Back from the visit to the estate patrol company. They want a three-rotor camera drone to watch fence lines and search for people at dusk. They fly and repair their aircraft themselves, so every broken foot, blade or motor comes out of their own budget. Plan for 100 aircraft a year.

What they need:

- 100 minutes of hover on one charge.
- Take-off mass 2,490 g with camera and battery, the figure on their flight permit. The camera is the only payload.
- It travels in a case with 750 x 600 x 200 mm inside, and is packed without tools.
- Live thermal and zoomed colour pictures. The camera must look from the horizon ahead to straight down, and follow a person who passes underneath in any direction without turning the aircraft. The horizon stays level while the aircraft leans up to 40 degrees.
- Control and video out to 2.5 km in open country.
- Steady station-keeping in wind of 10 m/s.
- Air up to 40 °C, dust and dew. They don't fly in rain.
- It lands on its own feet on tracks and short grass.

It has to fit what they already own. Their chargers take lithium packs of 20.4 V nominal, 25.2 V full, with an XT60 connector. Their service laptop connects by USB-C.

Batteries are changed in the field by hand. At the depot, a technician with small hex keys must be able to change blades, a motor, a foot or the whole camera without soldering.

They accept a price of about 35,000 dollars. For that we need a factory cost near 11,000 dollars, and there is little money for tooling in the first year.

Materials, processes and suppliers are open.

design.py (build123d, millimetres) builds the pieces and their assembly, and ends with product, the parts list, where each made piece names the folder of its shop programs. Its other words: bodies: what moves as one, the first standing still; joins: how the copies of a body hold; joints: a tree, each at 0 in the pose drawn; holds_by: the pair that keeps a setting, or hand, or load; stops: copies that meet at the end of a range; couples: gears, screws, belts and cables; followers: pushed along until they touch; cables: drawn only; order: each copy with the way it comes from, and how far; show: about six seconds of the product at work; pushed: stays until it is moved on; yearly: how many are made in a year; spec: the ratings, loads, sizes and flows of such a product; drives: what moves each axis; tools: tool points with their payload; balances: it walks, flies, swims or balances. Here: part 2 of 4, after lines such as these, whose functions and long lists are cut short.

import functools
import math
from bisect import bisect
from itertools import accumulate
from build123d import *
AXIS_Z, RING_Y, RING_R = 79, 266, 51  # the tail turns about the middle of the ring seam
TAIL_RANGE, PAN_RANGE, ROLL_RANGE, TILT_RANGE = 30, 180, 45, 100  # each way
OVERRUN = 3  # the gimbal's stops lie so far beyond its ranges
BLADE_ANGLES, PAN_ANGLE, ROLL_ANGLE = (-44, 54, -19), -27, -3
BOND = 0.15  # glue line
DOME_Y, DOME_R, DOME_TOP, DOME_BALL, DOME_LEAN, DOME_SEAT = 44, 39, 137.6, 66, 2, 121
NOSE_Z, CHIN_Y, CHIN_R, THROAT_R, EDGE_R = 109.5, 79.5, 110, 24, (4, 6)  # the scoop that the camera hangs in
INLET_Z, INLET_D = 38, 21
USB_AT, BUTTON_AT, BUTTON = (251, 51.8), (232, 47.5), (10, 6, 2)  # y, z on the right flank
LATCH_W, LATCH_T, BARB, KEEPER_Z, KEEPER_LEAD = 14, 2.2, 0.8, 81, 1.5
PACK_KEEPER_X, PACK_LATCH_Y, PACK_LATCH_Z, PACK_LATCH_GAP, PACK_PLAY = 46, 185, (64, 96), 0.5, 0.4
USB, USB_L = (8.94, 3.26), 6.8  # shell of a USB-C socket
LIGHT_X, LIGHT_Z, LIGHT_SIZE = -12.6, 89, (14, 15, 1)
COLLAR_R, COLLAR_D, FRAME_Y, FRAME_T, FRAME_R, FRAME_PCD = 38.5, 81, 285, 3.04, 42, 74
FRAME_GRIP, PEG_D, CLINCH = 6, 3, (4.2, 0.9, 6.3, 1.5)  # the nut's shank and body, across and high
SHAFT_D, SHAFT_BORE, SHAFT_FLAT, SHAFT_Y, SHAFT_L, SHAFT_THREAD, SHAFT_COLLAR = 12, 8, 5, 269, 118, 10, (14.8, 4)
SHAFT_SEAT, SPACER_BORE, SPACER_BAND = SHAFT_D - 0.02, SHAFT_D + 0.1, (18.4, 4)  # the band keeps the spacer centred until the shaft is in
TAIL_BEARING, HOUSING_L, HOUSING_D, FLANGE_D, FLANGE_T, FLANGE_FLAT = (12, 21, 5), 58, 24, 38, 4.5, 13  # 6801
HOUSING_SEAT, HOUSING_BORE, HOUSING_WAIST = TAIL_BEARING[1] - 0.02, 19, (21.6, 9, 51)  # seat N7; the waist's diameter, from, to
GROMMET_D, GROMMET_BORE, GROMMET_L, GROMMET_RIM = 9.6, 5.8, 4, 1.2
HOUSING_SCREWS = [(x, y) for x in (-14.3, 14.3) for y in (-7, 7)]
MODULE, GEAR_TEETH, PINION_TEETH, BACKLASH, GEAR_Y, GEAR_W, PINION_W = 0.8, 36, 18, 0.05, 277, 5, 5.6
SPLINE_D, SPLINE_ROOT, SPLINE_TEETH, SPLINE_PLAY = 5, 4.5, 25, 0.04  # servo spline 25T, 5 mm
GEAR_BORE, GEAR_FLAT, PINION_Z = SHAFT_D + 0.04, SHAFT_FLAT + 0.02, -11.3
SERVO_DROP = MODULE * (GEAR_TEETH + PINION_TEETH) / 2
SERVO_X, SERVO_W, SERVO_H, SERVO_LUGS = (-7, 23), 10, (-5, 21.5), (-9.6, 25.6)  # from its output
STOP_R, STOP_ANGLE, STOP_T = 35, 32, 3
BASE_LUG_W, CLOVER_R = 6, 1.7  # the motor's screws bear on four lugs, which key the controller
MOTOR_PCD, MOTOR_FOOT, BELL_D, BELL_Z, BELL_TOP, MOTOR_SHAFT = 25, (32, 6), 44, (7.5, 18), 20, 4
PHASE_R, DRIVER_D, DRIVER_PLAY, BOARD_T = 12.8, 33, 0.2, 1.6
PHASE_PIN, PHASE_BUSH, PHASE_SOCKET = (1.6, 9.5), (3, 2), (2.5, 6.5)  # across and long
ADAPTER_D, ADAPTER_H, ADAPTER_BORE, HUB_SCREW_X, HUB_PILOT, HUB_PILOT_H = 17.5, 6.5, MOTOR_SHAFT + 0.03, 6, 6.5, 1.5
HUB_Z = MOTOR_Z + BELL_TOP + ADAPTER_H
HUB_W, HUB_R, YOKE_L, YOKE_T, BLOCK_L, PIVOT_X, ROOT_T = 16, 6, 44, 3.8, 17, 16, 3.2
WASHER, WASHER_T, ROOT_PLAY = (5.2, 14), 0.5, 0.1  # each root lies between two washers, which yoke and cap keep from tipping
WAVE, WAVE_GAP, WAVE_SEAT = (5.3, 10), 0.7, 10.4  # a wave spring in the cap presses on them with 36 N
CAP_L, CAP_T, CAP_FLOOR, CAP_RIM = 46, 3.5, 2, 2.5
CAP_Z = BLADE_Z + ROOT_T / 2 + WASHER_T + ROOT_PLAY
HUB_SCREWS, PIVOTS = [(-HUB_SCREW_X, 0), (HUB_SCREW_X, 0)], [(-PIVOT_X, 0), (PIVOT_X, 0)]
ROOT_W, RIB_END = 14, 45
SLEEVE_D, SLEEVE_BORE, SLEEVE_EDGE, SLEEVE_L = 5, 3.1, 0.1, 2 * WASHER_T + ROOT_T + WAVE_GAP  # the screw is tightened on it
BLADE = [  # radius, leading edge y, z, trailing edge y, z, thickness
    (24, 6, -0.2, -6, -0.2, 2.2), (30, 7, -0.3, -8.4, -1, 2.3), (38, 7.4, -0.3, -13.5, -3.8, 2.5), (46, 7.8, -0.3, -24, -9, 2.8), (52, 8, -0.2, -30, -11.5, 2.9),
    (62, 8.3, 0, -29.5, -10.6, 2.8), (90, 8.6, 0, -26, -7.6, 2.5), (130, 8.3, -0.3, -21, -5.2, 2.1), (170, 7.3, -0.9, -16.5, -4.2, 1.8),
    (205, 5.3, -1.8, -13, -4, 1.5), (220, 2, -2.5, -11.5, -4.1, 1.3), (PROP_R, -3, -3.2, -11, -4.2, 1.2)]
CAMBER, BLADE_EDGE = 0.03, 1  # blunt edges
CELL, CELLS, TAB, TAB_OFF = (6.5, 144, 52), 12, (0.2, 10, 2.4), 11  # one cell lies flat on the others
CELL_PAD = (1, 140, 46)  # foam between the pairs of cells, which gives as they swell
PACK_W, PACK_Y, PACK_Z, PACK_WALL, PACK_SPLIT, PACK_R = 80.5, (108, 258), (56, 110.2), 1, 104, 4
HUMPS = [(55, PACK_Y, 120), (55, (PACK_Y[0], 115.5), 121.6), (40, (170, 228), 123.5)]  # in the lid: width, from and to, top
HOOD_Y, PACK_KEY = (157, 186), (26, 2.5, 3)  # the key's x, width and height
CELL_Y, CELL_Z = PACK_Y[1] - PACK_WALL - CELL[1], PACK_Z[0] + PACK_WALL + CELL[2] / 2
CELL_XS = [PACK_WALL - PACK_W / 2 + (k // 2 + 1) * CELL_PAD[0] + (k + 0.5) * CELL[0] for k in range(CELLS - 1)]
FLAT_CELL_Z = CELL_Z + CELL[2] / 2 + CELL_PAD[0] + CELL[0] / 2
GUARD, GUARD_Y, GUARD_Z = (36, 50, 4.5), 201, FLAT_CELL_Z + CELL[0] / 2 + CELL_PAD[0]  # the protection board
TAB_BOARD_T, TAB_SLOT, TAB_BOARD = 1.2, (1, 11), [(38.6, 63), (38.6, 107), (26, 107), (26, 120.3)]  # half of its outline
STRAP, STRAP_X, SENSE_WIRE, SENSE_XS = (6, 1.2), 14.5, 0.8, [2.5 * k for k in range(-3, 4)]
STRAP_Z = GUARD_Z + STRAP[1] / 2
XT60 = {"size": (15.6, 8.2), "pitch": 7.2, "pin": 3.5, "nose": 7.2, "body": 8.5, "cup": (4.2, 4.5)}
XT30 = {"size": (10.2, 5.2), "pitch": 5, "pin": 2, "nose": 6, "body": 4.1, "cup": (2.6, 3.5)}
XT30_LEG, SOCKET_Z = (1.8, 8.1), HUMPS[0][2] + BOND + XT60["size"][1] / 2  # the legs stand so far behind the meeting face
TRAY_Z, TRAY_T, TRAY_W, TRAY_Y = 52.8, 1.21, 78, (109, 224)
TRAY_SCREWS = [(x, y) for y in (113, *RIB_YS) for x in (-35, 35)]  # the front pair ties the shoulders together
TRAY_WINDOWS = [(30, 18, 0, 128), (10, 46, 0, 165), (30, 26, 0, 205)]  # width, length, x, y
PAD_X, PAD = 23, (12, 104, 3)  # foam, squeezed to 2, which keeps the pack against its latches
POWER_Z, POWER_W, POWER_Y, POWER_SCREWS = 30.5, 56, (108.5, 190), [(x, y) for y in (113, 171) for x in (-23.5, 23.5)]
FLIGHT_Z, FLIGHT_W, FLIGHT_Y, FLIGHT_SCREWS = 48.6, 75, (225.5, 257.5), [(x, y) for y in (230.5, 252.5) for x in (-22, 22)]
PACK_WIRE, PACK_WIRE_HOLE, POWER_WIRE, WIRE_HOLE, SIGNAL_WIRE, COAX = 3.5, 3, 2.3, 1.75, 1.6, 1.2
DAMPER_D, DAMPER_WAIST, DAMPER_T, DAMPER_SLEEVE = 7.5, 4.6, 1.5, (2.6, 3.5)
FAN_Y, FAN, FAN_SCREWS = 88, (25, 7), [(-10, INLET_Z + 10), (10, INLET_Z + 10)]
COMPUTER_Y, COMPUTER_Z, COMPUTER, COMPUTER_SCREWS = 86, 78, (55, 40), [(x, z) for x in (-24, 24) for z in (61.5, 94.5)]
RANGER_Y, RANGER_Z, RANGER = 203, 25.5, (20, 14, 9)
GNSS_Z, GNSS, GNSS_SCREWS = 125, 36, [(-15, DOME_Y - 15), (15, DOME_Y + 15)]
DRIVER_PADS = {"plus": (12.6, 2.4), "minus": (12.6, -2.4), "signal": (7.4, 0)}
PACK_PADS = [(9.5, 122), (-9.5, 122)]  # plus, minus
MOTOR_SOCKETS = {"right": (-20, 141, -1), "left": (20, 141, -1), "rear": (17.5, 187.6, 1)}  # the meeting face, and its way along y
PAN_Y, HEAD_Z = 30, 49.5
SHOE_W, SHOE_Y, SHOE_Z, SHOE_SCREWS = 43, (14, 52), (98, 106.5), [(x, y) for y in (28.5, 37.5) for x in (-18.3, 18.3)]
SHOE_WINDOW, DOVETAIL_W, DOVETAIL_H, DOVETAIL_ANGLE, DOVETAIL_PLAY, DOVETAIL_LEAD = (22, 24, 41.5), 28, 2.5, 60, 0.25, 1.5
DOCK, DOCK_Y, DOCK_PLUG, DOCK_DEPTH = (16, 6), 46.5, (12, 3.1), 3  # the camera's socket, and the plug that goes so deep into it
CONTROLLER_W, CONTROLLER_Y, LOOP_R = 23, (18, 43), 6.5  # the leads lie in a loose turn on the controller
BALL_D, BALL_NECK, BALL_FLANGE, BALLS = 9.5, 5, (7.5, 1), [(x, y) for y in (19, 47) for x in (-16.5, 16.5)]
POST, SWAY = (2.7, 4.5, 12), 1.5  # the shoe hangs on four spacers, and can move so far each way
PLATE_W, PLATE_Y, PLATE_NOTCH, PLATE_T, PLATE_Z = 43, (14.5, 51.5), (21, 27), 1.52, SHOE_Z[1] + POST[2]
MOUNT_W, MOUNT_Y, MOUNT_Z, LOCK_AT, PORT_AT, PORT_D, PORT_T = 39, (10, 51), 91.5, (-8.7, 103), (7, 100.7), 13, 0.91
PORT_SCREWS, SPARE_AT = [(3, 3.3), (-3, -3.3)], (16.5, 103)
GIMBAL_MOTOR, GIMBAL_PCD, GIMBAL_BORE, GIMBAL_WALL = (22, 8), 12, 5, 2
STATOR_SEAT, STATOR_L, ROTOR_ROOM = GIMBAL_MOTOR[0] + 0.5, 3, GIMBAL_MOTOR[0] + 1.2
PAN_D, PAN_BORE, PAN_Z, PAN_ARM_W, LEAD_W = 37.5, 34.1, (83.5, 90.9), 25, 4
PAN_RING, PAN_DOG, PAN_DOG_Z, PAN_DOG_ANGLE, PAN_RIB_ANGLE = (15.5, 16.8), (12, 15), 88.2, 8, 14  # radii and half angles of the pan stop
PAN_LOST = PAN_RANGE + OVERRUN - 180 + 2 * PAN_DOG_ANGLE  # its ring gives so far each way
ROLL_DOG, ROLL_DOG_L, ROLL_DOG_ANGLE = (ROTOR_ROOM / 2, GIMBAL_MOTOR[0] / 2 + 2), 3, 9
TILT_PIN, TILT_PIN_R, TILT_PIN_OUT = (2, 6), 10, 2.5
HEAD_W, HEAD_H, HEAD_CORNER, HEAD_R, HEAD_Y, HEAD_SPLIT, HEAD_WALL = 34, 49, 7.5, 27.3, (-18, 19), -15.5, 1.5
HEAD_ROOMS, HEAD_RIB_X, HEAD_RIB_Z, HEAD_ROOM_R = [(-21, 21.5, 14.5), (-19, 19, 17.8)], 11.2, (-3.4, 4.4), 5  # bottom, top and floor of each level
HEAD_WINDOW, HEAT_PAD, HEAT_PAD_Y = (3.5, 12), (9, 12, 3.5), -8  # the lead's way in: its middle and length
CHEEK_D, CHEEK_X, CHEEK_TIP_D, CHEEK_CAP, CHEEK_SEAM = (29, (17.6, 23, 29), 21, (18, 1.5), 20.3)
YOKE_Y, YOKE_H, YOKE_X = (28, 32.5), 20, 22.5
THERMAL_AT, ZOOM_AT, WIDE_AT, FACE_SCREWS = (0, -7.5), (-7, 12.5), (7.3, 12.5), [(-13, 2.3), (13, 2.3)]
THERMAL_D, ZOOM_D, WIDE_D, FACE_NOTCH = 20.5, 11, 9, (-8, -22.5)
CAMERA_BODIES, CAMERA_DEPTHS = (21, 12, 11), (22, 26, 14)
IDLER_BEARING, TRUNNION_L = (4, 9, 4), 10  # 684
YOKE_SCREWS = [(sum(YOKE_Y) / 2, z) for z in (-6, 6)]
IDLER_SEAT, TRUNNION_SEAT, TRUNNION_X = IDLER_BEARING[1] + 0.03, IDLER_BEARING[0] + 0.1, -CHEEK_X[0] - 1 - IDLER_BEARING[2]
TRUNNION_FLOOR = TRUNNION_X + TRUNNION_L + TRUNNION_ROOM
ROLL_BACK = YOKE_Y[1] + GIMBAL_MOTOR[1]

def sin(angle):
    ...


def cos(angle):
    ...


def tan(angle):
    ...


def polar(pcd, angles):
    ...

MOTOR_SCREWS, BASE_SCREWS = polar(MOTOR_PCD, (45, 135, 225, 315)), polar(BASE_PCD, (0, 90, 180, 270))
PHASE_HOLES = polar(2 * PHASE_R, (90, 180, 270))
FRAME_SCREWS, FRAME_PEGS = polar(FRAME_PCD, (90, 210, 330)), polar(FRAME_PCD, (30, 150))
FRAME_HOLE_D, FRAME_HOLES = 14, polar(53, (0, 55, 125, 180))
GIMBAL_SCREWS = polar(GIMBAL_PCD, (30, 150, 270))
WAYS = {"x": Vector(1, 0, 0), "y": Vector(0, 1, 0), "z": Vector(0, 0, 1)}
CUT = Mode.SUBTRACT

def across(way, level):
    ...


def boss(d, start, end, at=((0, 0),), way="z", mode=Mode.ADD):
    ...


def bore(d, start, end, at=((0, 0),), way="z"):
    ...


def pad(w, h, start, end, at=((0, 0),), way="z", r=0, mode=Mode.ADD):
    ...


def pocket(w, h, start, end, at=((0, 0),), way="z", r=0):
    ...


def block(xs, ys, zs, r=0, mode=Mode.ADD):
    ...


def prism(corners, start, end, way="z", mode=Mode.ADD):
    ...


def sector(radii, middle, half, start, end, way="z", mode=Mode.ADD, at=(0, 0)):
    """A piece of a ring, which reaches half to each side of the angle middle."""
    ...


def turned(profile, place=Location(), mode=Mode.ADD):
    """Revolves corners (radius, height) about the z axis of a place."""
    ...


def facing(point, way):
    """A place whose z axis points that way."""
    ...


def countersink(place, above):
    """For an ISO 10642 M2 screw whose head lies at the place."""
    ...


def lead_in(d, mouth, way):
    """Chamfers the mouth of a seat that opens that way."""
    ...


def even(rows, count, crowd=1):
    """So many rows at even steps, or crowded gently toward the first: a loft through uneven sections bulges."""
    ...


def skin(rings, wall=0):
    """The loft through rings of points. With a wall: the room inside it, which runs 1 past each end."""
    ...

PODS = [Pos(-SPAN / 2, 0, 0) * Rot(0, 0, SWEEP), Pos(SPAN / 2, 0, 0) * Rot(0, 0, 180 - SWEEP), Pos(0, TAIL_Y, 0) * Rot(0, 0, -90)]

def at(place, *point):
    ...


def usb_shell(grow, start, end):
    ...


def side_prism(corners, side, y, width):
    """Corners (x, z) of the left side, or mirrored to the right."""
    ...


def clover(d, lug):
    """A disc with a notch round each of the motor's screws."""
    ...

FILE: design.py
def make_driver_board():
    plan = clover(DRIVER_D, BASE_LUG_W + 2 * DRIVER_PLAY)
    with BuildPart() as part:
        extrude(plan, BOARD_T)
        bore(WIRE_HOLE, 0, BOARD_T, [DRIVER_PADS["plus"], DRIVER_PADS["minus"]])
        bore(PHASE_SOCKET[0], 0, BOARD_T, PHASE_HOLES)
    return part.part


def make_phase_socket():  # its collar lies on the board
    (d, length), r = PHASE_SOCKET, PHASE_PIN[0] / 2
    with BuildPart() as part:
        turned([(r, 0), (r + 0.4, 0.4), (d / 2 + 0.25, 0.4), (d / 2 + 0.25, 0), (d / 2 - 0.03, 0), (d / 2 - 0.03, -length), (r, -length)])
    return part.part


def make_motor_pin():  # a winding's end, in its insulating bush
    (d, length), (bush, out) = PHASE_PIN, PHASE_BUSH
    with BuildPart() as part:
        turned([(0, -length), (d / 2 - 0.4, -length), (d / 2, 0.6 - length), (d / 2, -out), (bush / 2, -out), (bush / 2, 2), (0, 2)])
    return part.part


def make_light_board():
    with BuildPart() as part:
        pad(*LIGHT_SIZE[:2], 0, LIGHT_SIZE[2], [(0, LIGHT_SIZE[1] / 2)], r=1)
    return part.part


def make_motor_foot():  # four M3 on a 25 mm circle
    with BuildPart() as part:
        d, h = MOTOR_FOOT
        turned([(4.5, 0), (d / 2, 0), (d / 2, h - 1), (d / 2 - 1, h), (6, h), (6, 14.5), (4.5, 14.5), (4.5, 10.5), (3.8, 10.5), (3.8, 5.5), (4.5, 5.5)])
        with BuildSketch():
            with PolarLocations(d / 2, 4, 45):
                RectangleRounded(4, 6, 1.5)
        extrude(amount=h - 2)
        bore(3, 0, h, MOTOR_SCREWS)
        bore(7, 1.5, h, polar(27, (0, 90, 180, 270)))
        bore(PHASE_BUSH[0], 0, h, PHASE_HOLES)
    return part.part


def make_motor_winding():
    with BuildPart() as part:
        boss(21, 7, 14.5)
        with BuildSketch(across("z", 6.6)):
            with PolarLocations(15, 24):
                RectangleRounded(8.6, 2.4, 0.8)
        extrude(amount=9.6)
        boss(23, 7, 14.5)
        bore(12, 6, 17)
    return part.part


def make_motor_bearing():
    with BuildPart() as part:
        turned([(MOTOR_SHAFT / 2 + 0.02, 0), (4.5, 0), (4.5, 4), (MOTOR_SHAFT / 2 + 0.02, 4)])
    return part.part


def make_motor_bell():
    with BuildPart() as part:
        r, (low, high) = BELL_D / 2, BELL_Z
        turned([(r - 2.3, low), (r - 0.4, low), (r, low + 0.4), (r, high - 0.6), (r - 0.6, high), (r - 2.3, high)])
        with BuildSketch(across("z", high - 1.3)):
            with PolarLocations(14.5, 6, 30):
                Rectangle(12, 2.8)
        extrude(amount=1.3)
        turned([(0, 0.4), (3.2, 0.4), (3.2, 1.45), (MOTOR_SHAFT / 2, 1.45), (MOTOR_SHAFT / 2, 14.55), (2.8, 14.55), (2.8, 15), (9.5, 15), (9.5, BELL_TOP - 0.8), (ADAPTER_D / 2, BELL_TOP),
                (MOTOR_SHAFT / 2, BELL_TOP), (MOTOR_SHAFT / 2, BELL_TOP + 3), (0, BELL_TOP + 3)])
        bore(3, 15, BELL_TOP, HUB_SCREWS)  # two M3, 12 apart
    return part.part


def make_adapter():
    with BuildPart() as part:
        r, pilot, seat, top = ADAPTER_D / 2, HUB_PILOT / 2 - 0.025, ADAPTER_BORE / 2, ADAPTER_H + HUB_PILOT_H
        turned([(seat + 0.3, 0), (r - 0.3, 0), (r, 0.3), (r, ADAPTER_H - 0.3), (r - 0.3, ADAPTER_H), (pilot, ADAPTER_H), (pilot, top - 0.3), (pilot - 0.3, top), (seat, top), (seat, 0.3)])
        bore(3.2, 0, ADAPTER_H, HUB_SCREWS)
    return part.part


def make_hub_yoke():
    with BuildPart() as part:
        pad(YOKE_L, HUB_W, 0, YOKE_T, r=HUB_R)
        pad(BLOCK_L, HUB_W, YOKE_T, CAP_Z - HUB_Z)
        bore(HUB_PILOT, 0, 10)
        bore(3.2, 0, 10, HUB_SCREWS)
        bore(3, 0, YOKE_T, PIVOTS)
    return part.part


def make_hub_cap():
    with BuildPart() as part:
        pad(CAP_L, HUB_W, 0, CAP_T, r=HUB_R)
        pocket(CAP_L - 2 * CAP_RIM, HUB_W - 2 * CAP_RIM, CAP_FLOOR, CAP_T, r=HUB_R - CAP_RIM)
        bore(3.2, 0, CAP_T, HUB_SCREWS + PIVOTS)
        bore(WAVE_SEAT, 0, WAVE_GAP - ROOT_PLAY, PIVOTS)
    return part.part


def make_blade_sleeve():
    with BuildPart() as part:
        r = SLEEVE_D / 2
        turned([(SLEEVE_BORE / 2, 0), (r, 0), (r, SLEEVE_L - SLEEVE_EDGE), (r - SLEEVE_EDGE, SLEEVE_L), (SLEEVE_BORE / 2, SLEEVE_L)])
    return part.part


def camber_point(row, share):
    """The point of a blade's section that lies so far from its leading edge to its trailing edge, midway between the faces."""
    r, y0, z0, y1, z1, _ = row
    return Vector(r, y0 + (y1 - y0) * share, z0 + (z1 - z0) * share + 4 * CAMBER * (y0 - y1) * share * (1 - share) * min((r - BLADE[0][0]) / 30, 1))


def make_blade():  # turns anticlockwise, seen from above
    def rise(thick, a):
        return ((thick - BLADE_EDGE) * sin(a) * (1 + 0.3 * cos(a)) + BLADE_EDGE * max(-1, min(1, 3.3 * sin(a)))) / 2

    foil = skin([[camber_point(row, (1 - cos(a)) / 2) + Vector(0, 0, rise(row[5], a)) for a in range(90, 450, 18)] for row in even(BLADE, 36)])
    with BuildPart() as part:
        with BuildSketch(across("z", -ROOT_T / 2)) as root:
            with Locations(PIVOTS[1]):
                Circle(ROOT_W / 2)
            Polygon((PIVOT_X, -ROOT_W / 2), (27, -ROOT_W / 2), (RIB_END, -2.5), (RIB_END, 4.5), (27, ROOT_W / 2), (PIVOT_X, ROOT_W / 2), align=None)
            fillet(root.vertices().group_by(Axis.X)[-1], 2)
        extrude(amount=ROOT_T)
        add(foil)
        bore(SLEEVE_D + 0.2, -ROOT_T, ROOT_T, PIVOTS[1:])
    return part.part


def make_left_blade():  # turns clockwise
    blade = make_blade()
    with BuildPart() as part:
        add(blade)
        mirror(about=Plane.XZ, mode=Mode.REPLACE)
    return part.part


# ---- Tail pivot. Turned pieces lie along z, which points aft; their -y is up.
def make_rear_frame():
    with BuildPart() as part:
        with BuildSketch():
            Circle(FRAME_R)
            with BuildSketch(mode=CUT):  # its ends stop the cone's rib
                lean = STOP_T / 2 / sin(STOP_ANGLE)
                Polygon((0, lean), (-60 * sin(STOP_ANGLE), lean - 60 * cos(STOP_ANGLE)), (60 * sin(STOP_ANGLE), lean - 60 * cos(STOP_ANGLE)), align=None)
                Circle(STOP_R, mode=CUT)
        extrude(amount=FRAME_T)
        bore(HOUSING_D + 0.2, 0, FRAME_T)
        pocket(SERVO_X[1] - SERVO_X[0] + 0.6, SERVO_W + 0.6, 0, FRAME_T, [(sum(SERVO_X) / 2, -SERVO_DROP)])
        bore(CLINCH[0], 0, FRAME_T, FRAME_SCREWS)
        bore(PEG_D + 0.3, 0, FRAME_T, FRAME_PEGS)
        bore(2.9, 0, FRAME_T, HOUSING_SCREWS)
        bore(2, 0, FRAME_T, [(x, -SERVO_DROP) for x in SERVO_LUGS])
        bore(FRAME_HOLE_D, 0, FRAME_T, FRAME_HOLES)
    return part.part


def make_bearing_housing():
    with BuildPart() as part:
        r, seat, wide, flange = HOUSING_D / 2, HOUSING_SEAT / 2, TAIL_BEARING[2], FRAME_T + FLANGE_T
        turned([(seat + 0.3, 0), (r - 0.3, 0), (r, 0.3), (r, FRAME_T), (FLANGE_D / 2, FRAME_T), (FLANGE_D / 2, flange), (r, flange), (r, HOUSING_WAIST[1]), (HOUSING_WAIST[0] / 2, HOUSING_WAIST[1] + 3),
                (HOUSING_WAIST[0] / 2, HOUSING_WAIST[2] - 3), (r, HOUSING_WAIST[2]), (r, HOUSING_L - 0.3), (r - 0.3, HOUSING_L), (seat + 0.3, HOUSING_L), (seat, HOUSING_L - 0.3),
                (seat, HOUSING_L - wide), (HOUSING_BORE / 2, HOUSING_L - wide), (HOUSING_BORE / 2, wide), (seat, wide), (seat, 0.3)])
        pocket(FLANGE_D, 10, 0, flange, [(0, side * (FLANGE_FLAT + 5)) for side in (-1, 1)])
        bore(2.5, 0, flange, HOUSING_SCREWS)
    return part.part


def make_pivot_shaft():  # M12 x 1 at the front
    with BuildPart() as part:
        r, seat, bore_r, collar = SHAFT_D / 2, SHAFT_SEAT / 2, SHAFT_BORE / 2, FRAME_Y + HOUSING_L - SHAFT_Y
        turned([(bore_r + 0.3, 0), (seat - 0.7, 0), (seat, 0.7), (seat, collar), (SHAFT_COLLAR[0] / 2, collar), (SHAFT_COLLAR[0] / 2, collar + SHAFT_COLLAR[1]), (r, collar + SHAFT_COLLAR[1]),
                (r, SHAFT_L - 0.5), (r - 0.5, SHAFT_L), (bore_r + 0.3, SHAFT_L), (bore_r, SHAFT_L - 0.3), (bore_r, 0.3)])
        pocket(20, 10, 0, FRAME_Y - SHAFT_Y, [(0, -SHAFT_FLAT - 5)])  # drives the gear
        pocket(20, 10, collar + SHAFT_COLLAR[1], SHAFT_L, [(0, -SHAFT_FLAT - 5)])  # drives the cone
    return part.part


def make_bearing_spacer():  # the nut is tightened on it, and not on the balls
    with BuildPart() as part:
        r, band, length = SHAFT_COLLAR[0] / 2, SPACER_BAND[0] / 2, HOUSING_L - 2 * TAIL_BEARING[2]
        near, far, bore_r = (length - SPACER_BAND[1]) / 2, (length + SPACER_BAND[1]) / 2, SPACER_BORE / 2
        turned([(bore_r, 0), (r, 0), (r, near), (band, near), (band, far), (r, far), (r, length), (bore_r, length)])
    return part.part


def teeth(count, width):
    """A spur gear of 20 degrees, with a tooth on +x."""
    pitch = MODULE * count / 2
    base, root, tip = pitch * cos(20), pitch - 1.25 * MODULE, pitch + MODULE

    def half_angle(r):
        roll = math.acos(min(base / r, 1))
        return math.degrees((math.pi * MODULE / 2 - BACKLASH) / (2 * pitch) + tan(20) - math.radians(20) - math.tan(roll) + roll)

    def spot(r, angle):
        return Vector(r * cos(angle), r * sin(angle))

    radii, edges = [max(base, root) + (tip - max(base, root)) * k / 4 for k in range(5)], []
    for a in (360 * k / count for k in range(count)):
        up, down = ([spot(r, a + side * half_angle(r)) for r in radii] for side in (-1, 1))
        edges += [Edge.make_spline(up), Edge.make_three_point_arc(up[-1], spot(tip, a), down[-1]), Edge.make_spline(down)]
        feet = [spot(root, a + half_angle(root)), spot(root, a + 180 / count), spot(root, a + 360 / count - half_angle(root))]
        edges.append(Edge.make_three_point_arc(*feet))
        if base > root:
            edges += [Edge.make_line(down[0], feet[0]), Edge.make_line(spot(root, a - half_angle(root)), up[0])]
    extrude(Face(Wire.combine(edges)[0]), width, dir=WAYS["z"])


def make_tail_gear():
    with BuildPart() as part:
        teeth(GEAR_TEETH, GEAR_W)
        boss(SHAFT_COLLAR[0], GEAR_W, FRAME_Y - GEAR_Y)
        with BuildSketch():
            Circle(GEAR_BORE / 2)
            with Locations((0, -GEAR_FLAT - 5)):
                Rectangle(20, 10, mode=CUT)
        extrude(amount=FRAME_Y - GEAR_Y, mode=CUT)
    return part.part


def hexagon(flats, start, end, mode=Mode.ADD):
    prism(polar(flats / cos(30), range(0, 360, 60)), start, end, mode=mode)


def spline(play=0):
    """The corners of the servo's output."""
    step = 360 / SPLINE_TEETH
    return [corner for k in range(SPLINE_TEETH) for corner in polar(SPLINE_D + play, [step * (k - 0.1), step * (k + 0.1)]) + polar(SPLINE_ROOT + play, [step * (k + 0.4), step * (k + 0.6)])]


def make_pinion():
    with BuildPart() as part:
        teeth(PINION_TEETH, PINION_W)
        prism(spline(SPLINE_PLAY), 0, PINION_W, mode=CUT)
    return part.part


def make_servo_case():  # z = 0 is the face of its lugs
    with BuildPart() as part:
        block(SERVO_X, (-SERVO_W / 2, SERVO_W / 2), SERVO_H, r=0.8)
        block((SERVO_LUGS[0] - 2.4, SERVO_LUGS[1] + 2.4), (-SERVO_W / 2, SERVO_W / 2), (0, 1.5), r=1.5)
        bore(2.2, 0, 1.5, [(x, 0) for x in SERVO_LUGS])
        bore(5.1, SERVO_H[0], 0)
    return part.part


def make_servo_output():
    with BuildPart() as part:
        boss(5, SERVO_H[0] - 0.1, -0.05)
        boss(7, PINION_Z + PINION_W, SERVO_H[0] - 0.05)
        prism(spline(), PINION_Z + 0.3, PINION_Z + PINION_W)
        bore(2.5, PINION_Z, PINION_Z + 7)
    return part.part


def make_grommet():
    with BuildPart() as part:
        r, plug, rim = GROMMET_BORE / 2, SHAFT_BORE / 2 + 0.1, GROMMET_D / 2
        turned([(r, -GROMMET_RIM), (rim, -GROMMET_RIM), (rim, 0), (plug, 0), (plug, GROMMET_L - 0.5), (plug - 0.5, GROMMET_L), (r, GROMMET_L)])
    return part.part


# ---- Battery and electronics
def pack_body(wall=0):
    with BuildPart() as part:
        pad(PACK_W - 2 * wall, PACK_Z[1] - PACK_Z[0] - 2 * wall, PACK_Y[0] + wall, PACK_Y[1] - wall, [(0, sum(PACK_Z) / 2)], "y", r=PACK_R - wall)
        for width, (front, rear), top in HUMPS:
            pad(width - 2 * wall, 2 * (top - PACK_Z[1] - wall), front + wall, rear - wall, [(0, PACK_Z[1])], "y", r=2.5 - wall)
    return part.part


def make_pack_case():
    outer, room = pack_body(), pack_body(PACK_WALL)
    wall, face, catch, (root, top) = PACK_W / 2, PACK_KEEPER_X - PACK_LATCH_GAP, KEEPER_Z, PACK_LATCH_Z
    back, barb, (key_x, key_w, key_h) = face - LATCH_T, PACK_KEEPER_X + BARB, PACK_KEY
    with BuildPart() as part:
        add(outer)
        for side in (-1, 1):  # latches abreast of the centre of mass, pinched under their lips to lift the pack out
            side_prism([(wall - 1, root - 6.5), (face, root - 0.5), (face, catch - 5), (barb, catch - 0.6), (barb, catch), (face, catch), (face, top - 2.5), (face + 1.2, top - 1.3), (face + 1.2, top),
                        (back, top), (back, root + 0.8), (back - 0.8, root), (wall - 1, root)], side, PACK_LATCH_Y, LATCH_W)
        add(room, mode=CUT)
        block((-50, 50), (100, 270), (PACK_SPLIT, 130), mode=CUT)
        block((key_x - key_w / 2, key_x + key_w / 2), (PACK_Y[0] - key_h, PACK_Y[0]), (PACK_Z[0] + 2, PACK_SPLIT))  # back to front, this lands on the hatch's edge
    return part.part


def make_pack_lid():
    outer, room, (width, high), seat = pack_body(), pack_body(PACK_WALL), XT60["size"], HOOD_Y[0] + XT60["body"]
    with BuildPart() as part:
        add(outer)
        pad(width + 2.6, high + 2.3, *HOOD_Y, [(0, SOCKET_Z)], "y", r=1)
        add(room, mode=CUT)
        block((-50, 50), (100, 270), (40, PACK_SPLIT), mode=CUT)
        keyed(width + 2 * BOND, high + 2 * BOND, HOOD_Y[0], seat, (0, SOCKET_Z), "y", CUT)
        block((1 - width / 2, width / 2 - 1), (seat, HOOD_Y[1] - PACK_WALL), (GUARD_Z, SOCKET_Z + high / 2 - 1), mode=CUT)  # room for the socket's cups
        for side in (-1, 1):  # skirts that locate it
            block((side * (PACK_W / 2 - 0.5), side * (PACK_W / 2 + 1.1)), (155, 220), (PACK_SPLIT, PACK_SPLIT + 1.5))
            block((side * (PACK_W / 2 + 0.1), side * (PACK_W / 2 + 1.1)), (155, 220), (PACK_SPLIT - 4, PACK_SPLIT))
    return part.part


def make_cell():
    with BuildPart() as part:
        pad(CELL[0], CELL[2], 0, CELL[1], way="y", r=2.9)
        pad(*TAB[:2], -TAB[2], 0, [(0, -TAB_OFF), (0, TAB_OFF)], "y")
    return part.part


def make_cell_pad():
    with BuildPart() as part:
        pad(CELL_PAD[2], CELL_PAD[1], 0, CELL_PAD[0], r=2)
    return part.part


def make_tab_board():
    """The cells' tabs come through its slots and are soldered on its front; its x and y are the pack's x and z."""
    with BuildPart() as part:
        with BuildSketch() as plan:
            Polygon(*TAB_BOARD, *[(-x, z) for x, z in TAB_BOARD[::-1]], align=None)
            fillet(plan.vertices(), 1.5)
            with Locations(*[(x, CELL_Z + side * TAB_OFF) for x in CELL_XS for side in (-1, 1)]):
                SlotOverall(*TAB_SLOT[::-1], rotation=90, mode=CUT)
            with Locations((-TAB_OFF, FLAT_CELL_Z), (TAB_OFF, FLAT_CELL_Z)):
                SlotOverall(*TAB_SLOT[::-1], mode=CUT)
            with Locations((-STRAP_X, STRAP_Z), (STRAP_X, STRAP_Z)):
                SlotOverall(STRAP[0] + 1, TAB_SLOT[0], mode=CUT)
        extrude(amount=TAB_BOARD_T)
        bore(SENSE_WIRE, 0, TAB_BOARD_T, [(x, STRAP_Z) for x in SENSE_XS])
    return part.part


def make_module(size, can):
    """A bought board with its parts under a can."""
    with BuildPart() as part:
        pad(*size[:2], 0, BOARD_T, r=1)
        pad(size[0] - 2 * can, size[1] - 2 * can, BOARD_T, size[2], r=1)
    return part.part


def keyed(w, h, start, end, at=(0, 0), way="z", mode=Mode.ADD):
    """The outline of an XT connector, which has two corners cut off at its minus end."""
    a, b, c = w / 2, h / 2, h / 4
    prism([(at[0] + x, at[1] + y) for x, y in ((a, -b), (a, b), (c - a, b), (-a, b - c), (-a, c - b), (c - a, -b))], start, end, way, mode)


def poles(kind):
    return [(kind["pitch"] / 2, 0), (-kind["pitch"] / 2, 0)]  # plus, minus


def plug_length(kind):
    return kind["nose"] + kind["body"] + kind["cup"][1]

def make_plug(kind):  # male; z = 0 is the face that meets the socket
    (w, h), nose = kind["size"], kind["nose"]
    with BuildPart() as part:
        keyed(w, h, 0, nose + kind["body"])
        keyed(w - 1.6, h - 1.6, 0, nose + 0.3, mode=CUT)
        boss(kind["pin"], 1, nose + 0.3, poles(kind))
        boss(kind["cup"][0], nose + kind["body"], plug_length(kind), poles(kind))
    return part.part


def make_socket(kind, leg=None):  # female, with solder cups or with legs for a board
    (w, h), nose, body, (cup, cup_l) = kind["size"], kind["nose"], kind["body"], kind["cup"]
    with BuildPart() as part:
        keyed(w, h, -body, 0)
        keyed(w - 1.8, h - 1.8, 0, nose)
        bore(kind["pin"], 0, nose, poles(kind))
        boss(cup, -leg[1] - 1.3 if leg else -body - cup_l, -body, poles(kind))
        if leg:
            boss(leg[0], 0, h / 2 + BOARD_T + 1, [(x, -leg[1]) for x, _ in poles(kind)], "y")
    return part.part


def motor_socket(name):
    x, y, way = MOTOR_SOCKETS[name]
    return Pos(x, y, POWER_Z + BOARD_T + XT30["size"][1] / 2) * Rot(0, 0, 90 - 90 * way) * Rot(-90, 0, 0)


def make_tray():
    with BuildPart() as part:
        block((-TRAY_W / 2, TRAY_W / 2), TRAY_Y, (0, TRAY_T), r=3)
        for w, h, x, y in TRAY_WINDOWS:
            pocket(w, h, 0, TRAY_T, [(x, y)], r=3)
        bore(2.9, 0, TRAY_T, TRAY_SCREWS)
    return part.part


def make_pack_pad():
    with BuildPart() as part:
        pad(*PAD[:2], 0, PAD[2], r=2)
    return part.part


def make_power_board():
    with BuildPart() as part:
        block((-POWER_W / 2, POWER_W / 2), POWER_Y, (0, BOARD_T), r=2)
        bore(2.7, 0, BOARD_T, POWER_SCREWS)
        bore(PACK_WIRE_HOLE, 0, BOARD_T, PACK_PADS)
        bore(XT30_LEG[0] + 0.1, 0, BOARD_T, [tuple(at(motor_socket(name), x, 0, -XT30_LEG[1]))[:2] for name in MOTOR_SOCKETS for x, _ in poles(XT30)])
    return part.part


def make_flight_board():
    with BuildPart() as part:
        block((-FLIGHT_W / 2, FLIGHT_W / 2), FLIGHT_Y, (0, BOARD_T), r=2)
        bore(DAMPER_WAIST, 0, BOARD_T, FLIGHT_SCREWS)
    return part.part


def make_damper():
    with BuildPart() as part:
        r, waist, bore_r, top = DAMPER_D / 2, DAMPER_WAIST / 2, DAMPER_SLEEVE[1] / 2, BOARD_T + DAMPER_T
        turned([(bore_r, -DAMPER_T), (r, -DAMPER_T), (r, 0), (waist, 0), (waist, BOARD_T), (r, BOARD_T), (r, top), (bore_r, top)])
    return part.part


def make_damper_sleeve():  # the screw is tightened on it, and not on the rubber
    return make_ring(*DAMPER_SLEEVE, -DAMPER_T, BOARD_T + DAMPER_T)


def make_fan():
    with BuildPart() as part:
        pad(FAN[0], FAN[0], 0, FAN[1], r=2.5)
        bore(FAN[0] - 1.6, 0, FAN[1])
        boss(11, 0, FAN[1] - 0.5)
        with BuildSketch():
            with PolarLocations(8.5, 4, 45):
                Rectangle(8, 1.4)
        extrude(amount=1.2)
        with BuildSketch(across("z", 2)):
            with PolarLocations(8, 7):
                Rectangle(6, 0.8, rotation=20)
        extrude(amount=FAN[1] - 3)
        bore(2.5, 0, FAN[1], [(x, y) for x in (-10, 10) for y in (-10, 10)])
    return part.part


def make_disc(d, thick):
    with BuildPart() as part:
        boss(d, 0, thick)
    return part.part


def make_inlet_filter():
    return make_disc(INLET_D, 5)


def make_computer():
    with BuildPart() as part:
        pad(*COMPUTER, 0, BOARD_T, r=3)
        pad(40, 34, BOARD_T, 4)
        pad(1.2, 34, 4, 10, [(x, 0) for x in range(-18, 19, 4)])
        bore(2.3, 0, BOARD_T, [(x, z - COMPUTER_Z) for x, z in COMPUTER_SCREWS])
    return part.part


def make_gnss():
    with BuildPart() as part:
        pad(GNSS, GNSS, 0, BOARD_T, r=3)
        pad(23, 23, BOARD_T, BOARD_T + 4, r=2)
        pad(17, 17, -2.5, 0)
        bore(2.3, 0, BOARD_T, [(x, y - DOME_Y) for x, y in GNSS_SCREWS])
    return part.part


def make_ranger():
    with BuildPart() as part:
        pad(*RANGER[:2], 0, RANGER[2], r=1)
        boss(11, -1.5, 0)
    return part.part


def make_usb_socket():  # takes a USB-C plug: mouth 8.34 x 2.56, 6.2 deep
    with BuildPart() as part:
        add(usb_shell(0, -USB_L, 0))
        pocket(8.34, 2.56, -6.2, 0, r=1)
        pad(6.69, 0.7, -6.2, -1.75)
    return part.part


def make_button():
    with BuildPart() as part:
        pad(*BUTTON[:2], -BUTTON[2], -0.7, r=0.5)
        pad(BUTTON[0] - 1.6, BUTTON[1] - 1.6, -0.7, 0, r=1)
    return part.part


# ---- Gimbal
def dovetail(play):
    """Its section, as (x, z)."""
    neck, high = DOVETAIL_W / 2 - play, DOVETAIL_H - play
    return [(-neck, SHOE_Z[0]), (neck, SHOE_Z[0]), (neck + high / tan(DOVETAIL_ANGLE), SHOE_Z[0] + high), (-neck - high / tan(DOVETAIL_ANGLE), SHOE_Z[0] + high)]


def make_shoe():
    mouth = DOVETAIL_W / 2 + DOVETAIL_H / tan(DOVETAIL_ANGLE) + DOVETAIL_LEAD
    with BuildPart() as part:
        block((-SHOE_W / 2, SHOE_W / 2), SHOE_Y, SHOE_Z, r=1.5)
        prism(dovetail(0), SHOE_Y[0], SHOE_Y[1], "y", CUT)
        prism([(-mouth, SHOE_Y[0]), (mouth, SHOE_Y[0]), (0, SHOE_Y[0] + mouth)], SHOE_Z[0], SHOE_Z[0] + DOVETAIL_H, mode=CUT)
        block((-SHOE_WINDOW[0] / 2, SHOE_WINDOW[0] / 2), SHOE_WINDOW[1:], SHOE_Z, r=3.5, mode=CUT)
        pocket(DOCK[0] + 2 * BOND, DOCK[1] + 2 * BOND, *SHOE_Z, [(0, DOCK_Y)], r=DOCK[1] / 2)
        bore(2.5, *SHOE_Z, SHOE_SCREWS)
        bore(2.5, SHOE_Y[0], SHOE_WINDOW[1] + 2, [LOCK_AT], "y")
    return part.part


def make_camera_plate():
    with BuildPart() as part:
        block((-PLATE_W / 2, PLATE_W / 2), PLATE_Y, (0, PLATE_T), r=4.5)
        pocket(PLATE_NOTCH[0], 2 * PLATE_NOTCH[1], 0, PLATE_T, [(0, PLATE_Y[1])], r=3)
        bore(2.9, 0, PLATE_T, SHOE_SCREWS)
        bore(BALL_NECK, 0, PLATE_T, BALLS)
    return part.part


def make_damping_ball():  # hollow, and buttoned into the nose's floor and the plate; as it stands under load
    high, neck, rim, thick = PLATE_Z - NOSE_Z - BOARD_T, BALL_NECK / 2, BALL_FLANGE[0] / 2, BALL_FLANGE[1]
    with BuildPart() as part:
        with BuildSketch(Plane.XZ):
            with BuildLine():
                for r, belly in ((rim - 0.3, BALL_D / 2), (1.5, BALL_D / 2 - 1)):
                    ThreePointArc((r, 0), (belly, high / 2), (r, high))
                for z, way, plate in ((0, -1, BOARD_T), (high, 1, PLATE_T)):
                    Polyline([(r, z + way * h) for r, h in ((rim - 0.3, 0), (neck, 0), (neck, plate), (rim, plate), (rim - 0.6, plate + thick), (1.5, plate + thick), (1.5, 0))])
            make_face()
        revolve(axis=Axis.Z)
    return part.part


PAN_MOTOR = Pos(0, 0, PAN_Z[0] - HEAD_Z + GIMBAL_WALL + GIMBAL_MOTOR[1]) * Rot(0, 180, 0)  # each motor's back, from the head's middle
ROLL_MOTOR = Pos(0, ROLL_BACK, 0) * Rot(90, 0, 0)
ROLL_ROTOR = ROLL_MOTOR * Rot(0, 0, 30)  # the lead leaves between two screws
TILT_MOTOR = Pos(HEAD_W / 2 + GIMBAL_MOTOR[1], 0, 0) * Rot(0, -90, 0)
GIMBAL = Pos(0, PAN_Y, HEAD_Z)
MOUNT_FLOOR = PAN_Z[0] + 2 * GIMBAL_WALL + GIMBAL_MOTOR[1]


def stator_screws(motor):
    return [motor * Pos(x, y, -GIMBAL_WALL) * Rot(180, 0, 0) for x, y in GIMBAL_SCREWS]


def rotor_screws(motor):
    return [motor * Pos(x, y, GIMBAL_MOTOR[1] + GIMBAL_WALL) for x, y in GIMBAL_SCREWS]


HEAD_SCREWS = [(place.position.Y, place.position.Z) for place in rotor_screws(TILT_MOTOR)]


def motor_room(motor):
    """A seat for the stator, which opens out round the rotor."""
    seat, room = STATOR_SEAT / 2, ROTOR_ROOM / 2
    turned([(0, 0), (seat, 0), (seat, STATOR_L - 0.6), (room, STATOR_L), (room, GIMBAL_MOTOR[1]), (0, GIMBAL_MOTOR[1])], motor, CUT)


def make_mount():
    with BuildPart() as part:
        block((-MOUNT_W / 2, MOUNT_W / 2), MOUNT_Y, (MOUNT_Z, SHOE_Z[0] - 0.1), r=2)
        block((-SHOE_W / 2, SHOE_W / 2), (MOUNT_Y[0], SHOE_Y[0]), (SHOE_Z[0], NOSE_Z - SWAY), r=1)
        block((-MOUNT_W / 2 + 1, MOUNT_W / 2 - 1), (MOUNT_Y[0], SHOE_Y[0]), (MOUNT_Z, SHOE_Z[0]))
        block((DOVETAIL_PLAY - DOVETAIL_W / 2, DOVETAIL_W / 2 - DOVETAIL_PLAY), (MOUNT_Y[0], MOUNT_Y[1]), (MOUNT_Z, SHOE_Z[0]))
        prism(dovetail(DOVETAIL_PLAY), SHOE_Y[0], MOUNT_Y[1], "y")
        tip, taper, wide, top = MOUNT_Y[1], MOUNT_Y[1] - 3 * DOVETAIL_LEAD, *dovetail(DOVETAIL_PLAY)[2]
        for side in (-1, 1):  # the tongue's nose
            prism([(side * wide, taper), (side * (wide + 1), taper), (side * (wide + 1), tip), (side * (wide - 2 * DOVETAIL_LEAD), tip)][::side], SHOE_Z[0] - 0.1, NOSE_Z, mode=CUT)
        prism([(taper, top), (tip, top - DOVETAIL_LEAD), (tip, top)], -wide, wide, "x", CUT)
        block((-CONTROLLER_W / 2 - BOND, CONTROLLER_W / 2 + BOND), (CONTROLLER_Y[0] - BOND, CONTROLLER_Y[1] + BOND), (MOUNT_FLOOR, NOSE_Z), mode=CUT)  # locates the controller
        block((-DOCK[0] / 2 - 1, DOCK[0] / 2 + 1), (CONTROLLER_Y[1], tip), (MOUNT_FLOOR, NOSE_Z), mode=CUT)
        sector(PAN_DOG, 90, PAN_DOG_ANGLE, PAN_DOG_Z, MOUNT_Z, at=(0, PAN_Y))  # meets the pan stop
        bore(STATOR_SEAT, MOUNT_Z, MOUNT_FLOOR - GIMBAL_WALL, [(0, PAN_Y)])
        lead_in(STATOR_SEAT, (0, PAN_Y, MOUNT_Z), -WAYS["z"])
        bore(GIMBAL_BORE, MOUNT_Z, MOUNT_FLOOR, [(0, PAN_Y)])
        for place in stator_screws(GIMBAL * PAN_MOTOR):
            countersink(place, 1)
        bore(2.9, MOUNT_Y[0], SHOE_Y[0], [LOCK_AT], "y")
        bore(8, MOUNT_Y[0], MOUNT_Y[0] + 2.5, [LOCK_AT], "y")
        bore(4, MOUNT_Y[0], MOUNT_Y[0] + 2, [SPARE_AT], "y")
        bore(PORT_D + 0.3, MOUNT_Y[0], MOUNT_Y[0] + PORT_T, [PORT_AT], "y")
        bore(3, MOUNT_Y[0], SHOE_Y[0] + 4, [(PORT_AT[0], PORT_AT[1] - 2)], "y")
        bore(2.6, MOUNT_Y[0], SHOE_Y[0], [(PORT_AT[0] + x, PORT_AT[1] + z) for x, z in PORT_SCREWS], "y")
    return part.part


def make_port_cover():
    with BuildPart() as part:
        boss(PORT_D, 0, PORT_T)
        bore(1.8, 0, PORT_T, PORT_SCREWS)
    return part.part


def make_gimbal_controller():
    with BuildPart() as part:
        block((-CONTROLLER_W / 2, CONTROLLER_W / 2), CONTROLLER_Y, (0, BOARD_T), r=1)
        bore(GIMBAL_BORE, 0, BOARD_T, [(0, PAN_Y)])
        block((-10, 10), (CONTROLLER_Y[0] + 0.6, PAN_Y - LOOP_R - 1.3), (BOARD_T, 3.6), r=0.6)
        pad(2.8, 9, BOARD_T, 4.5, [(side * (LOOP_R + 3.2), PAN_Y + 2.5) for side in (-1, 1)])  # sockets for the leads
        block((-DOCK_PLUG[0] / 2, DOCK_PLUG[0] / 2), (CONTROLLER_Y[1] - 4, DOCK_Y - DOCK[1] / 2 + DOCK_DEPTH), (BOARD_T, BOARD_T + DOCK_PLUG[1]))
    return part.part


def make_gimbal_socket():  # its mouth has a lead-in, and floats by 0.5
    middle, front, roof = MOUNT_FLOOR + BOARD_T + DOCK_PLUG[1] / 2, -DOCK[1] / 2, SHOE_Z[0] + DOVETAIL_H
    with BuildPart() as part:
        pad(*DOCK, MOUNT_FLOOR + 0.5, roof)
        pad(*DOCK, roof, SHOE_Z[1], r=DOCK[1] / 2 - BOND)
        pocket(DOCK_PLUG[0] + 0.2, DOCK_PLUG[1] + 0.2, front, front + DOCK_DEPTH + 0.4, [(0, middle)], "y")
        for y, grow in ((front, 1.4), (front + 0.8, 0.2)):
            with BuildSketch(across("y", y)):
                with Locations((0, middle)):
                    Rectangle(DOCK_PLUG[0] + grow, DOCK_PLUG[1] + grow)
        loft(mode=CUT)
    return part.part


def make_gimbal_stator():
    with BuildPart() as part:
        turned([(GIMBAL_BORE / 2, 0), (GIMBAL_MOTOR[0] / 2, 0), (GIMBAL_MOTOR[0] / 2, 3.4), (4, 3.4), (4, 7), (GIMBAL_BORE / 2, 7)])
        bore(2, 0, 3, GIMBAL_SCREWS)
    return part.part


def make_gimbal_rotor():
    with BuildPart() as part:
        r, h = GIMBAL_MOTOR[0] / 2, GIMBAL_MOTOR[1]
        turned([(4.03, 3.7), (r, 3.7), (r, h), (GIMBAL_BORE / 2, h), (GIMBAL_BORE / 2, 7.05), (4.03, 7.05)])
        bore(2, h - 3, h, GIMBAL_SCREWS)
    return part.part


def make_pan_arm():
    low, high, back = PAN_Z[0] - HEAD_Z, PAN_Z[1] - HEAD_Z, ROLL_BACK + 3
    with BuildPart() as part:
        turned([(0, low), (PAN_D / 2 - 1, low), (PAN_D / 2, low + 1), (PAN_D / 2, high - 0.5), (PAN_D / 2 - 0.5, high), (0, high)])
        prism([(10, low), (25, low), (back - 5.5, 22), (back - 5.5, 0), (back, 0), (back, 24), (27, high - 2), (10, high - 2)], -PAN_ARM_W / 2, PAN_ARM_W / 2, "x")
        boss(GIMBAL_MOTOR[0] + 4, YOKE_Y[1] + 0.6, back, way="y")
        bore(PAN_BORE, low + GIMBAL_WALL, high)
        sector((PAN_RING[0], PAN_BORE / 2 + 0.5), 90, PAN_RIB_ANGLE, low + GIMBAL_WALL, high)  # ends the pan stop's travel
        motor_room(ROLL_MOTOR)
        sector((ROLL_DOG[0] - 1, ROLL_DOG[1] + 1), 270, ROLL_RANGE + OVERRUN + ROLL_DOG_ANGLE, YOKE_Y[1], YOKE_Y[1] + ROLL_DOG_L + 0.5, "y", CUT)  # ends the roll
        for place in rotor_screws(PAN_MOTOR) + stator_screws(ROLL_MOTOR):
            countersink(place, 1.5)
        # Open groove that the flat lead is laid in
        prism([(-1.5, low + 1), (29.6, low + 1), (back - 1.3, 23.3), (back - 1.3, 0), (back + 2, 0), (back + 2, high + 1), (-1.5, high + 1)], -LEAD_W / 2, LEAD_W / 2, "x", CUT)
        bore(GIMBAL_BORE, ROLL_BACK, back, way="y")
    return part.part


def make_pan_stop():  # a ring with lost motion, so that the pan stops just past a whole turn
    floor, dog, top = (z - HEAD_Z for z in (PAN_Z[0] + GIMBAL_WALL, PAN_DOG_Z, PAN_Z[1]))
    with BuildPart() as part:
        sector(PAN_RING, 270, 180 - PAN_RIB_ANGLE - PAN_LOST, floor, top)
        sector((PAN_DOG[0], PAN_RING[1]), 270, PAN_DOG_ANGLE, dog, top)
    return part.part


def cheek(side):
    """One side of the yoke: its arm and the round cheek, with a recess for the cap."""
    inner, knee, tip = CHEEK_X
    with BuildSketch(across("z", -YOKE_H / 2), mode=Mode.PRIVATE) as arm:
        Polygon(*[(side * x, y) for x, y in ((inner, 0), (YOKE_X, 0), (YOKE_X, YOKE_Y[1]), (inner, YOKE_Y[1]))][::side], align=None)
        fillet(arm.vertices().sort_by_distance((side * YOKE_X, YOKE_Y[1], 0))[0], 4)
    extrude(arm.sketch, YOKE_H, dir=WAYS["z"])
    r = CHEEK_D / 2
    turned([(0, inner), (r - 0.5, inner), (r, inner + 0.5), (r, CHEEK_SEAM - 0.5), (r - 0.5, CHEEK_SEAM), (r, CHEEK_SEAM + 0.5), (r, knee), (CHEEK_TIP_D / 2, tip), (CHEEK_CAP[0] / 2 + 0.1, tip),
            (CHEEK_CAP[0] / 2 + 0.1, tip - CHEEK_CAP[1]), (0, tip - CHEEK_CAP[1])], Rot(0, side * 90, 0))


def make_yoke():
    wall = HEAD_W / 2 + GIMBAL_MOTOR[1]
    with BuildPart() as part:
        cheek(1)
        block((-CHEEK_X[0], CHEEK_X[0]), YOKE_Y, (-YOKE_H / 2, YOKE_H / 2))
        boss(GIMBAL_MOTOR[0] + 4, *YOKE_Y, way="y")
        sector(ROLL_DOG, 270, ROLL_DOG_ANGLE, YOKE_Y[1], YOKE_Y[1] + ROLL_DOG_L, "y")
        motor_room(TILT_MOTOR)
        for place in rotor_screws(ROLL_ROTOR) + stator_screws(TILT_MOTOR):
            countersink(place, 2.6)
        bore(1.8, -CHEEK_X[0], -CHEEK_X[0] + 6, YOKE_SCREWS, "x")
        # Open groove that the flat lead is laid in
        floor_x, floor_y = YOKE_X - 1.3, YOKE_Y[1] - 1.2
        prism([(-1.5, floor_y), (floor_x - 2.4, floor_y), (floor_x, floor_y - 2.4), (floor_x, 15.6), (wall - 0.4, 11), (wall - 0.4, -2.5), (31, -2.5), (31, 35), (-1.5, 35)], -LEAD_W / 2, LEAD_W / 2, mode=CUT)
    return part.part


def make_idler_cheek():
    with BuildPart() as part:
        cheek(-1)
        seat = -CHEEK_X[0] - 1
        bore(IDLER_BEARING[1] - 1.4, seat, 0, way="x")
        bore(IDLER_SEAT, -CHEEK_X[2], seat, way="x")
        bore(CHEEK_CAP[0] - 3, -CHEEK_X[2], TRUNNION_X, way="x")
        lead_in(IDLER_SEAT, (TRUNNION_X, 0, 0), -WAYS["x"])
        groove, pin_angle = TILT_PIN[0] / 2 + 0.3, math.degrees(math.asin(TILT_PIN[0] / 2 / TILT_PIN_R))
        sector((TILT_PIN_R - groove, TILT_PIN_R + groove), 0, TILT_RANGE + OVERRUN + pin_angle, -HEAD_W / 2 - TILT_PIN_OUT - 0.5, 0, "x", CUT)  # ends the tilt
        bore(2.4, -YOKE_X, 0, YOKE_SCREWS, "x")
        bore(4.5, -YOKE_X, -CHEEK_X[0] - 2, YOKE_SCREWS, "x")
    return part.part


def make_cheek_cap():
    with BuildPart() as part:
        boss(CHEEK_CAP[0], 0, CHEEK_CAP[1])
        chamfer(part.edges().group_by(Axis.Z)[-1], 0.4)
    return part.part


def head_body():
    with BuildPart() as part:
        pad(HEAD_W, HEAD_H, *HEAD_Y, way="y", r=HEAD_CORNER)
        boss(2 * HEAD_R, -HEAD_W, HEAD_W, way="x", mode=Mode.INTERSECT)
    return part.part


def head_pockets(bottom, top):
    """Width, height and middle of the pockets that make up one level of the head's room. They leave a rib along each side."""
    wide, (low, high) = HEAD_W - 2 * HEAD_WALL, HEAD_RIB_Z
    return [(w, b - a, (0, (a + b) / 2)) for w, a, b in ((2 * HEAD_RIB_X, bottom, top), (wide, bottom, low), (wide, high, top))]


def make_head():
    """Aluminium, which takes the cameras' heat to the air."""
    outer, wall = head_body(), HEAD_W / 2
    with BuildPart() as part:
        add(outer)
        pocket(50, 60, HEAD_Y[0] - 1, HEAD_SPLIT, way="y")
        for bottom, top, depth in HEAD_ROOMS:
            for w, h, middle in head_pockets(bottom, top):
                pocket(w, h, HEAD_SPLIT, depth, [middle], "y", r=HEAD_ROOM_R)
        bore(1.6, HEAD_SPLIT, HEAD_SPLIT + 4.5, FACE_SCREWS, "y")
        bore(TRUNNION_SEAT, -wall, TRUNNION_FLOOR, way="x")
        bore(TILT_PIN[0] + 0.05, -wall, TILT_PIN[1] - TILT_PIN_OUT - wall, [(TILT_PIN_R, 0)], "x")
        pocket(HEAD_WINDOW[1], GIMBAL_BORE, 0, wall, [(HEAD_WINDOW[0], 0)], "x", r=GIMBAL_BORE / 2 - 0.1)
        bore(2.2, 0, wall, HEAD_SCREWS, "x")
        bore(4.4, -wall, wall - HEAD_WALL, HEAD_SCREWS, "x")  # for the screws and their driver
    return part.part


def make_camera_face():
    outer = head_body()
    with BuildPart() as part:
        add(outer)
        pocket(50, 60, HEAD_SPLIT, HEAD_Y[1] + 1, way="y")
        for spot, d, rim in ((THERMAL_AT, THERMAL_D, 4.4), (ZOOM_AT, ZOOM_D, 3.2), (WIDE_AT, WIDE_D, 3)):
            turned([(0, 0), (d / 2 + rim / 2, 0), (d / 2 + rim / 2 - 0.5, 1.2), (0, 1.2)], facing((spot[0], HEAD_Y[0], spot[1]), -WAYS["y"]))
            bore(d + 0.2, HEAD_Y[0] - 2, HEAD_SPLIT, [spot], "y")
        pad(1.2, 7, HEAD_SPLIT, HEAD_SPLIT + 1.5, [(side * (HEAD_W / 2 - HEAD_WALL - 0.8), -12.2) for side in (-1, 1)], "y")  # pilots
        pocket(3, 4, HEAD_Y[0], HEAD_SPLIT - 1, [FACE_NOTCH], "y", r=0.8)
        bore(1.8, HEAD_Y[0], HEAD_SPLIT, FACE_SCREWS, "y")
        bore(3.3, HEAD_Y[0], HEAD_Y[0] + 1.2, FACE_SCREWS, "y")
    return part.part


def make_camera(d, body, start, end):
    """A camera module: z = 0 is the back of the face plate, and +z the way it looks."""
    with BuildPart() as part:
        boss(d, -start - 0.5, 3)
        pad(body, body, -end, -start, r=1)
        bore(d - 1.6, 1.2, 3)
    return part.part


def make_heat_pad():  # gap filler without silicone, which would fog the lenses; squeezed to 3 between a camera and the head's wall
    with BuildPart() as part:
        pad(*HEAT_PAD[:2], 0, HEAT_PAD[2], r=1)
    return part.part


def make_lens(d):
    with BuildPart() as part:
        with BuildSketch(Plane.XZ):
            with BuildLine():
                r = d / 2 - 0.8
                rim = Polyline((0, 3.2), (0, 1.2), (r, 1.2), (r, 2))
                TangentArc(rim @ 0, rim @ 1, tangent=(1, 0))
            make_face()
        revolve(axis=Axis.Z)
    return part.part


# ---- Standard parts
HEADS = {  # diameter, height and key
    "ISO4762": {1.6: (3, 1.6, 1.5), 2: (3.8, 2, 1.5), 2.5: (4.5, 2.5, 2), 3: (5.5, 3, 2.5)}, "ISO7380": {2.5: (4.7, 1.4, 1.5), 3: (5.7, 1.65, 2), 6: (10.5, 3.3, 4)},
    "ISO10642": {2: (4.48, 0, 1.3)}, "TAPPING": {2.2: (4.2, 1.8, 1.5)}}


def make_screw(name):
    kind, size = name.split()
    d, length = map(float, size.lstrip("M").split("x"))
    head, high, key = HEADS[kind][d]
    r, tip = d / 2, 0.12 * d
    top = {"ISO4762": [(r, 0), (head / 2, 0), (head / 2, 0.9 * high), (0.46 * head, high)], "ISO10642": [(r, r - head / 2), (head / 2, 0)]}.get(
        kind, [(r, 0), (head / 2, 0), (head / 2, 0.2 * high), (0.42 * head, 0.6 * high), (0.27 * head, high)])
    with BuildPart() as part:
        turned([(0, -length), (r - tip, -length), (r, tip - length), *top, (0, high)])
        hexagon(key, high - 0.45 * d, high, CUT)
    return part.part


def make_ring(inside, outside, start, end):
    with BuildPart() as part:
        turned([(inside / 2, start), (outside / 2, start), (outside / 2, end), (inside / 2, end)])
    return part.part


def make_insert(d, length):
    return make_ring(d, d + 1, -length, 0)


def make_bearing_rings(size):
    inside, outside, wide = size
    race = inside + 0.32 * (outside - inside)
    return make_ring(inside, race, 0, wide), make_ring(race + 0.04, outside, 0, wide)


def make_shaft_nut():
    with BuildPart() as part:
        hexagon(18, 0, 6)
        turned([(6, 0), (9, 0), (11, 1.15), (11, 4.85), (9, 6), (6, 6)], mode=Mode.INTERSECT)
    return part.part


def make_clinch_nut():
    shank, deep, body, high = CLINCH
    with BuildPart() as part:
        turned([(1.5, -deep), (shank / 2, -deep), (shank / 2, 0), (body / 2, 0), (body / 2, high), (1.5, high)])
    return part.part


# ---- Places
def aft(y):
    return Pos(0, y, AXIS_Z) * Rot(-90, 0, 0)


FLIP = Rot(180, 0, 0)
FORWARD = Rot(90, 0, 0)  # z to -y, y up
ROTORS = [Pos(*pod.position) * Rot(0, 0, angle) for pod, angle in zip(PODS, BLADE_ANGLES)]
BLADES = [rotor * Rot(0, 0, turn) for rotor in ROTORS for turn in (0, 180)]
SERVO = aft(FRAME_Y + FRAME_T) * Pos(0, SERVO_DROP, 0)
LIGHT = Location(Plane((LIGHT_X, 0, LIGHT_Z), (0, -1, 0), (-1, 0, 0)))
PANNED = GIMBAL * Rot(0, 0, PAN_ANGLE)
ROLLED = PANNED * Rot(0, ROLL_ANGLE, 0)
CAMERAS = [ROLLED * Pos(x, HEAD_SPLIT, z) * FORWARD for x, z in (THERMAL_AT, ZOOM_AT, WIDE_AT)]
DAMPERS = [(x, y, FLIGHT_Z) for x, y in FLIGHT_SCREWS]
PACK_SOCKET = Pos(0, HOOD_Y[0], SOCKET_Z) * FORWARD
CELL_MIDDLE = CELL_Y + CELL[1] / 2
CELL_PADS = [*[Pos(x - CELL[0] / 2 - CELL_PAD[0], CELL_MIDDLE, CELL_Z) * Rot(0, 90, 0) for x in CELL_XS[::2]], Pos(CELL_XS[-1] + CELL[0] / 2, CELL_MIDDLE, CELL_Z) * Rot(0, 90, 0),
             *[Pos(0, CELL_MIDDLE, z) for z in (CELL_Z + CELL[2] / 2, FLAT_CELL_Z + CELL[0] / 2)]]
HEAT_PADS = [ROLLED * place for place in (Pos(THERMAL_AT[0], 0, THERMAL_AT[1] - CAMERA_BODIES[0] / 2) * FLIP, Pos(ZOOM_AT[0], HEAT_PAD_Y, ZOOM_AT[1] + CAMERA_BODIES[1] / 2),
                                          Pos(WIDE_AT[0] + CAMERA_BODIES[2] / 2, HEAT_PAD_Y, WIDE_AT[1]) * Rot(0, 90, 0))]
FRAME_SEATS = [facing((x, FRAME_Y - FRAME_GRIP, AXIS_Z + z), -WAYS["y"]) for x, z in FRAME_SCREWS]
THIN_WASHERS = {2.5: (2.7, 6, 0, 0.5), 3: (3.2, 7, 0, 0.5)}  # ISO 7089
PORT = Pos(PORT_AT[0], MOUNT_Y[0] + PORT_T, PORT_AT[1]) * FORWARD
IDLER = ROLLED * Pos(-CHEEK_X[0] - 1, 0, 0) * Rot(0, -90, 0)
SCREWS = {
    "Base screw": "ISO4762 M2x12", "Motor screw": "ISO7380 M3x10", "Hub screw": "ISO7380 M3x20", "Blade screw": "ISO7380 M3x10", "Leg screw": "ISO4762 M2x8",
    "Cap screw": "ISO4762 M2x6", "Frame screw": "ISO4762 M3x12", "Housing screw": "ISO4762 M2.5x6", "Servo screw": "ISO4762 M2x4", "Short screw": "ISO7380 M2.5x6",
    "Long screw": "ISO7380 M2.5x8", "Shoe screw": "ISO7380 M2.5x20", "Module screw": "ISO4762 M2x5", "Fan screw": "TAPPING 2.2x13", "Yoke screw": "TAPPING 2.2x6.5",
    "Gimbal screw": "ISO10642 M2x4", "Lock screw": "ISO4762 M2.5x8", "Face screw": "ISO4762 M1.6x4", "Port screw": "ISO4762 M1.6x3", "Head screw": "ISO4762 M2x4", "Skid screw": "ISO7380 M6x12"}
